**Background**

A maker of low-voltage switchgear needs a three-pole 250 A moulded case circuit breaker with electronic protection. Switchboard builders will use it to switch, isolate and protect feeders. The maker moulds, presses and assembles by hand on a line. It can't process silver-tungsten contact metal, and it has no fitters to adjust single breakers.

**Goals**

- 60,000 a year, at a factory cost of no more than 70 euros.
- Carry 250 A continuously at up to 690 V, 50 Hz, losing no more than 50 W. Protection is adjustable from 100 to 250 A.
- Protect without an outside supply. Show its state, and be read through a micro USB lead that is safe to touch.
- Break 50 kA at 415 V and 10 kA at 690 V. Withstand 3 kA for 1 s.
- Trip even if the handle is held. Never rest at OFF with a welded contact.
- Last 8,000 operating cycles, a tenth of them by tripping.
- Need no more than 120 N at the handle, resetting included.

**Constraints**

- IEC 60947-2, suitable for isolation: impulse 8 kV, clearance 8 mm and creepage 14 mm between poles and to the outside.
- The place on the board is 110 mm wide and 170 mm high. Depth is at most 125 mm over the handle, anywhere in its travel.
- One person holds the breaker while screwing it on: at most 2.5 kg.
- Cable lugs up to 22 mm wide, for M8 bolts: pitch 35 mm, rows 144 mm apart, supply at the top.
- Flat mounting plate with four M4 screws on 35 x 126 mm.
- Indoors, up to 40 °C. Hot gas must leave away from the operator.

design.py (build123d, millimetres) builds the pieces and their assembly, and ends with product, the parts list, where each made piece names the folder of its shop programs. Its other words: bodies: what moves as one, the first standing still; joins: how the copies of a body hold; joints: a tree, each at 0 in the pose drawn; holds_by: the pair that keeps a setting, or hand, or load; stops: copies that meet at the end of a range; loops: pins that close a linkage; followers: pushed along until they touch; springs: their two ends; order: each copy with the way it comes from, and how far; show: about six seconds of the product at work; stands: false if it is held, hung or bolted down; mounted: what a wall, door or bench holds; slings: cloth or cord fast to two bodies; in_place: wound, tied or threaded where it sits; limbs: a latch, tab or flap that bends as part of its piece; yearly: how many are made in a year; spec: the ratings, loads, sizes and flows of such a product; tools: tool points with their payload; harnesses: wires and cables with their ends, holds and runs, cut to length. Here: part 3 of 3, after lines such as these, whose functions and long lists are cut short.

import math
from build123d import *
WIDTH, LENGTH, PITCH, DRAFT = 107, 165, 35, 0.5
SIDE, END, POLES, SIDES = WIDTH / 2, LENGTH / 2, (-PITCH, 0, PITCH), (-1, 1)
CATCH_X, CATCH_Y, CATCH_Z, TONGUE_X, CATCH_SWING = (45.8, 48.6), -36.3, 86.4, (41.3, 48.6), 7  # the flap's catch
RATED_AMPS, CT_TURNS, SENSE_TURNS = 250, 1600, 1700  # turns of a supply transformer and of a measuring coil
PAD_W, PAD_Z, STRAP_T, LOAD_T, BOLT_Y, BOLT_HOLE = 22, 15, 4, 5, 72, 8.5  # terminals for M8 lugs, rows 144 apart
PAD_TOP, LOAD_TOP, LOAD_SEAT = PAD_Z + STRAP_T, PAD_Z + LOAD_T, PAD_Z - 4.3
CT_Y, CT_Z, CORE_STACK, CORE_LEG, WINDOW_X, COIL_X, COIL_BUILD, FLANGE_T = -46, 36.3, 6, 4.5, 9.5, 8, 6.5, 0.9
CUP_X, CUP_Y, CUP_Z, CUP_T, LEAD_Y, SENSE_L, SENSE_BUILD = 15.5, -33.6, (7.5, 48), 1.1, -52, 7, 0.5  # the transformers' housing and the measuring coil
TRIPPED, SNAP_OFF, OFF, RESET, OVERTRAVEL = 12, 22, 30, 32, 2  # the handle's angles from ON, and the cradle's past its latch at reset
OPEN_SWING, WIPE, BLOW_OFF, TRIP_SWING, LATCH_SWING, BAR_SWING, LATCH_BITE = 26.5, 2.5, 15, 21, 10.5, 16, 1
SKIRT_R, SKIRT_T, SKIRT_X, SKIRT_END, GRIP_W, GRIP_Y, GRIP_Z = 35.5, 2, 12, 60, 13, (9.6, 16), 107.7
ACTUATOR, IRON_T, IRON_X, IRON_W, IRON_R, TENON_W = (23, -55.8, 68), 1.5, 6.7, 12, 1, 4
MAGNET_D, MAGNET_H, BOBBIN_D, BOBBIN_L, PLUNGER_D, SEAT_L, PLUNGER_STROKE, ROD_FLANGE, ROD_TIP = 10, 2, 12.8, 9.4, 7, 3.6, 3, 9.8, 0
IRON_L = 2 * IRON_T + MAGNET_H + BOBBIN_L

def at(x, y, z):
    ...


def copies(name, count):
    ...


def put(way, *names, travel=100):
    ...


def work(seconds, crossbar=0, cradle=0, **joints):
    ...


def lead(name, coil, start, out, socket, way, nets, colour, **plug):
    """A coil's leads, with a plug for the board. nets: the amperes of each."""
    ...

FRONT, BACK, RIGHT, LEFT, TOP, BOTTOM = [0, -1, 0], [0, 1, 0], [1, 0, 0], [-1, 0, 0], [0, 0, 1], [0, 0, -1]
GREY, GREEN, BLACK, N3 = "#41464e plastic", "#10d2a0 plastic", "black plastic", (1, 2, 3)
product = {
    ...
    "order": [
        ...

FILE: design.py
        {"group": "switch", "steps": [{"put": ["Crossbar-1"]}, put(BACK, *copies("Contact spring", 3)),
                                      *[step for i in (3, 2, 1) for step in (put(BACK, f"@pole {i}"), {"put": [f"Arm pin-{i}"], "path": [[-17, 0, 0], [0, 60, 0]]}, put(BACK, f"Arm clip-{i}"))],
                                      put(FRONT, "@mechanism"), put(LEFT, "Coupling pin-1"), put(BACK, "Toggle clip-2")]},
        {"group": "trip coil", "steps": [{"put": ["Trip bobbin-1"]}, {"put": ["Trip coil-1"], "in_place": "wound"}]},
        {"group": "actuator", "steps": [{"put": ["Actuator frame-1"]}, *[put(TOP, n) for n in ("Magnet-1", "Plunger seat-1", "@trip coil", "End plate-1", "Plunger-1", "Plunger spring-1", "Push rod-1",
                                                                                              "Tappet spring-1", "Tappet-1")], put(LEFT, "Tappet clip-1")]},
        {"group": "electronics", "steps": [{"put": ["Board-1"]}, *[put(FRONT, f"Dial switch-{i}", f"Dial switch rotor-{i}") for i in range(1, 5)], put(FRONT, *copies("Dial", 4))]},
        {"group": "front", "steps": [{"put": ["Front cover-1"]}, put(BACK, "Light guide-1")]},
        {"put": ["Base-1"]},
        put(FRONT, *copies("Terminal nut", 6)),
        put(FRONT, "@line 1", "@line 2", "@line 3"),
        put(BACK, *copies("Line screw", 3)),
        put(FRONT, *copies("Arc cover", 3)),
        put(FRONT, "@chute 1", "@chute 2", "@chute 3"),
        put(FRONT, "@switch"),
        put(BACK, *copies("Load washer", 3), *copies("Frame washer", 4)),
        put(BACK, *copies("Load screw", 3), *copies("Frame screw", 4)),
        put(BACK, "Back insulator-1"),
        put(FRONT, *copies("Vent baffle", 3), *copies("Load barrier", 3)),
        put(FRONT, *copies("Vent flap", 3)),
        put(FRONT, "Tray-1"),
        put(FRONT, *copies("Tray screw", 2), *copies("Piston", 3), "Latch spring-1", "Return spring-1"),
        put(FRONT, "Trip bar-1"),
        put(FRONT, "@actuator"),
        put(FRONT, "@electronics"),
        put(FRONT, *copies("Board screw", 2)),
        put(FRONT, "Middle cover-1"),
        put(FRONT, *copies("Cover screw", 8), *copies("Side blank", 2), "Return spring-2"),
        put(FRONT, "Trip button-1"),
        put(FRONT, "@front"),
        put(FRONT, *copies("Front screw", 4), "Left label-1", "Right label-1", "Flap-1"),
        *[put(FRONT, *copies(n, 6)) for n in ("Terminal washer", "Lock washer", "Terminal bolt")],
        put(TOP, "Line cap-1"),
        put(FRONT, *copies("Cap screw", 2)),
    ],
    "harnesses": [
        # The measuring coil's ends are tied to the supply winding inside the potting, and all four leads leave together
        *[lead(f"Transformer {i}", f"CT winding-{i}", (x, LEAD_Y, CT_Z + CORE_LEG / 2 + 1 + COIL_BUILD), FRONT, f"J{i}", [34, at(x + 5, LEAD_Y - 1, 62)],
               {f"CT{i}A": RATED_AMPS / CT_TURNS, f"CT{i}B": RATED_AMPS / CT_TURNS, f"COIL{i}": 0.001, "MID": 0.001}, colour, fitted_in_place=True)
          for i, x, colour in zip(N3, POLES, ("yellow", "green", "red"))],
        lead("Actuator", "Trip coil-1", (ACTUATOR[0], ACTUATOR[1] + IRON_L / 2, ACTUATOR[2] - BOBBIN_D / 2 + 0.1), BACK, "J4",
             [40, at(ACTUATOR[0] - 5, -45.8, 59), at(ACTUATOR[0] - 12, -45.8, 59)], {"+12V": 0.8, "COIL": 0.8}, "blue"),
    ],
    "show": [
        {"light": True, "seconds": 0.5},
        # tripped by the actuator: the latch lets go, the toggle collapses, and the handle settles midway
        work(0.3, plunger=PLUNGER_STROKE),
        work(0.1, latch=LATCH_SWING),
        work(0.3, handle=TRIPPED, crossbar=OPEN_SWING, cradle=-TRIP_SWING),
        {"light": False, "seconds": 0.3},
        # reset
        work(0.3, handle=17, crossbar=OPEN_SWING, cradle=-13, plunger=2.6),
        work(0.4, handle=RESET, crossbar=OPEN_SWING, cradle=OVERTRAVEL, plunger=0),
        work(0.1, crossbar=OPEN_SWING, cradle=OVERTRAVEL, latch=0),
        work(0.1, handle=OFF, crossbar=OPEN_SWING),
        # the current is set
        work(0.1, crossbar=OPEN_SWING, catch=-CATCH_SWING),
        work(0.7, crossbar=OPEN_SWING, flap=100),
        work(0.5, crossbar=OPEN_SWING, **{"dial 1": 72}),
        work(0.6, crossbar=OPEN_SWING, flap=0),
        work(0.1, crossbar=OPEN_SWING, catch=0),
        # closed: the toggle snaps straight once the springs pass its top pivot
        work(0.7, handle=3, crossbar=OPEN_SWING),
        work(0.1, handle=0),
        {"light": True, "seconds": 0.5},
    ],
    "spec": {
        # 50 kA at 415 V and 10 kA at 690 V are asked, but not met while the arms lack catches and the pistons their size; IP20 holds at the front, and at the terminals once shrouds are on
        "volts": 690, "amps": RATED_AMPS, "hz": 50, "ka": 50, "bil_kv": 8, "watts_lost": 45, "cooling": "natural air", "ip": "IP20", "grams": 2260,
        "size": [WIDTH, GRIP_Z, LENGTH],
        "mates": [[f"{end} strap-{i}", "lug M8", at(x, y, z), FRONT] for end, y, z in (("Line", BOLT_Y, PAD_TOP), ("Load", -BOLT_Y, LOAD_TOP)) for i, x in zip(N3, POLES)] + [["Base-1", "holes 35x126"]],
        "swap": {"pull": FRONT, "grip": "Middle cover-1", "release": "the line cap's two screws, four M4 panel screws and six M8 terminal bolts", "live": False, "tools": True},
        "work": [{"drive": "button", "by": "finger", "out": "trip bar", "travel": 12}, {"drive": "plunger", "by": "spring", "out": "trip bar", "travel": 12}],
        "loads": [{"joint": "handle", "newtons": 120}],
    },
}
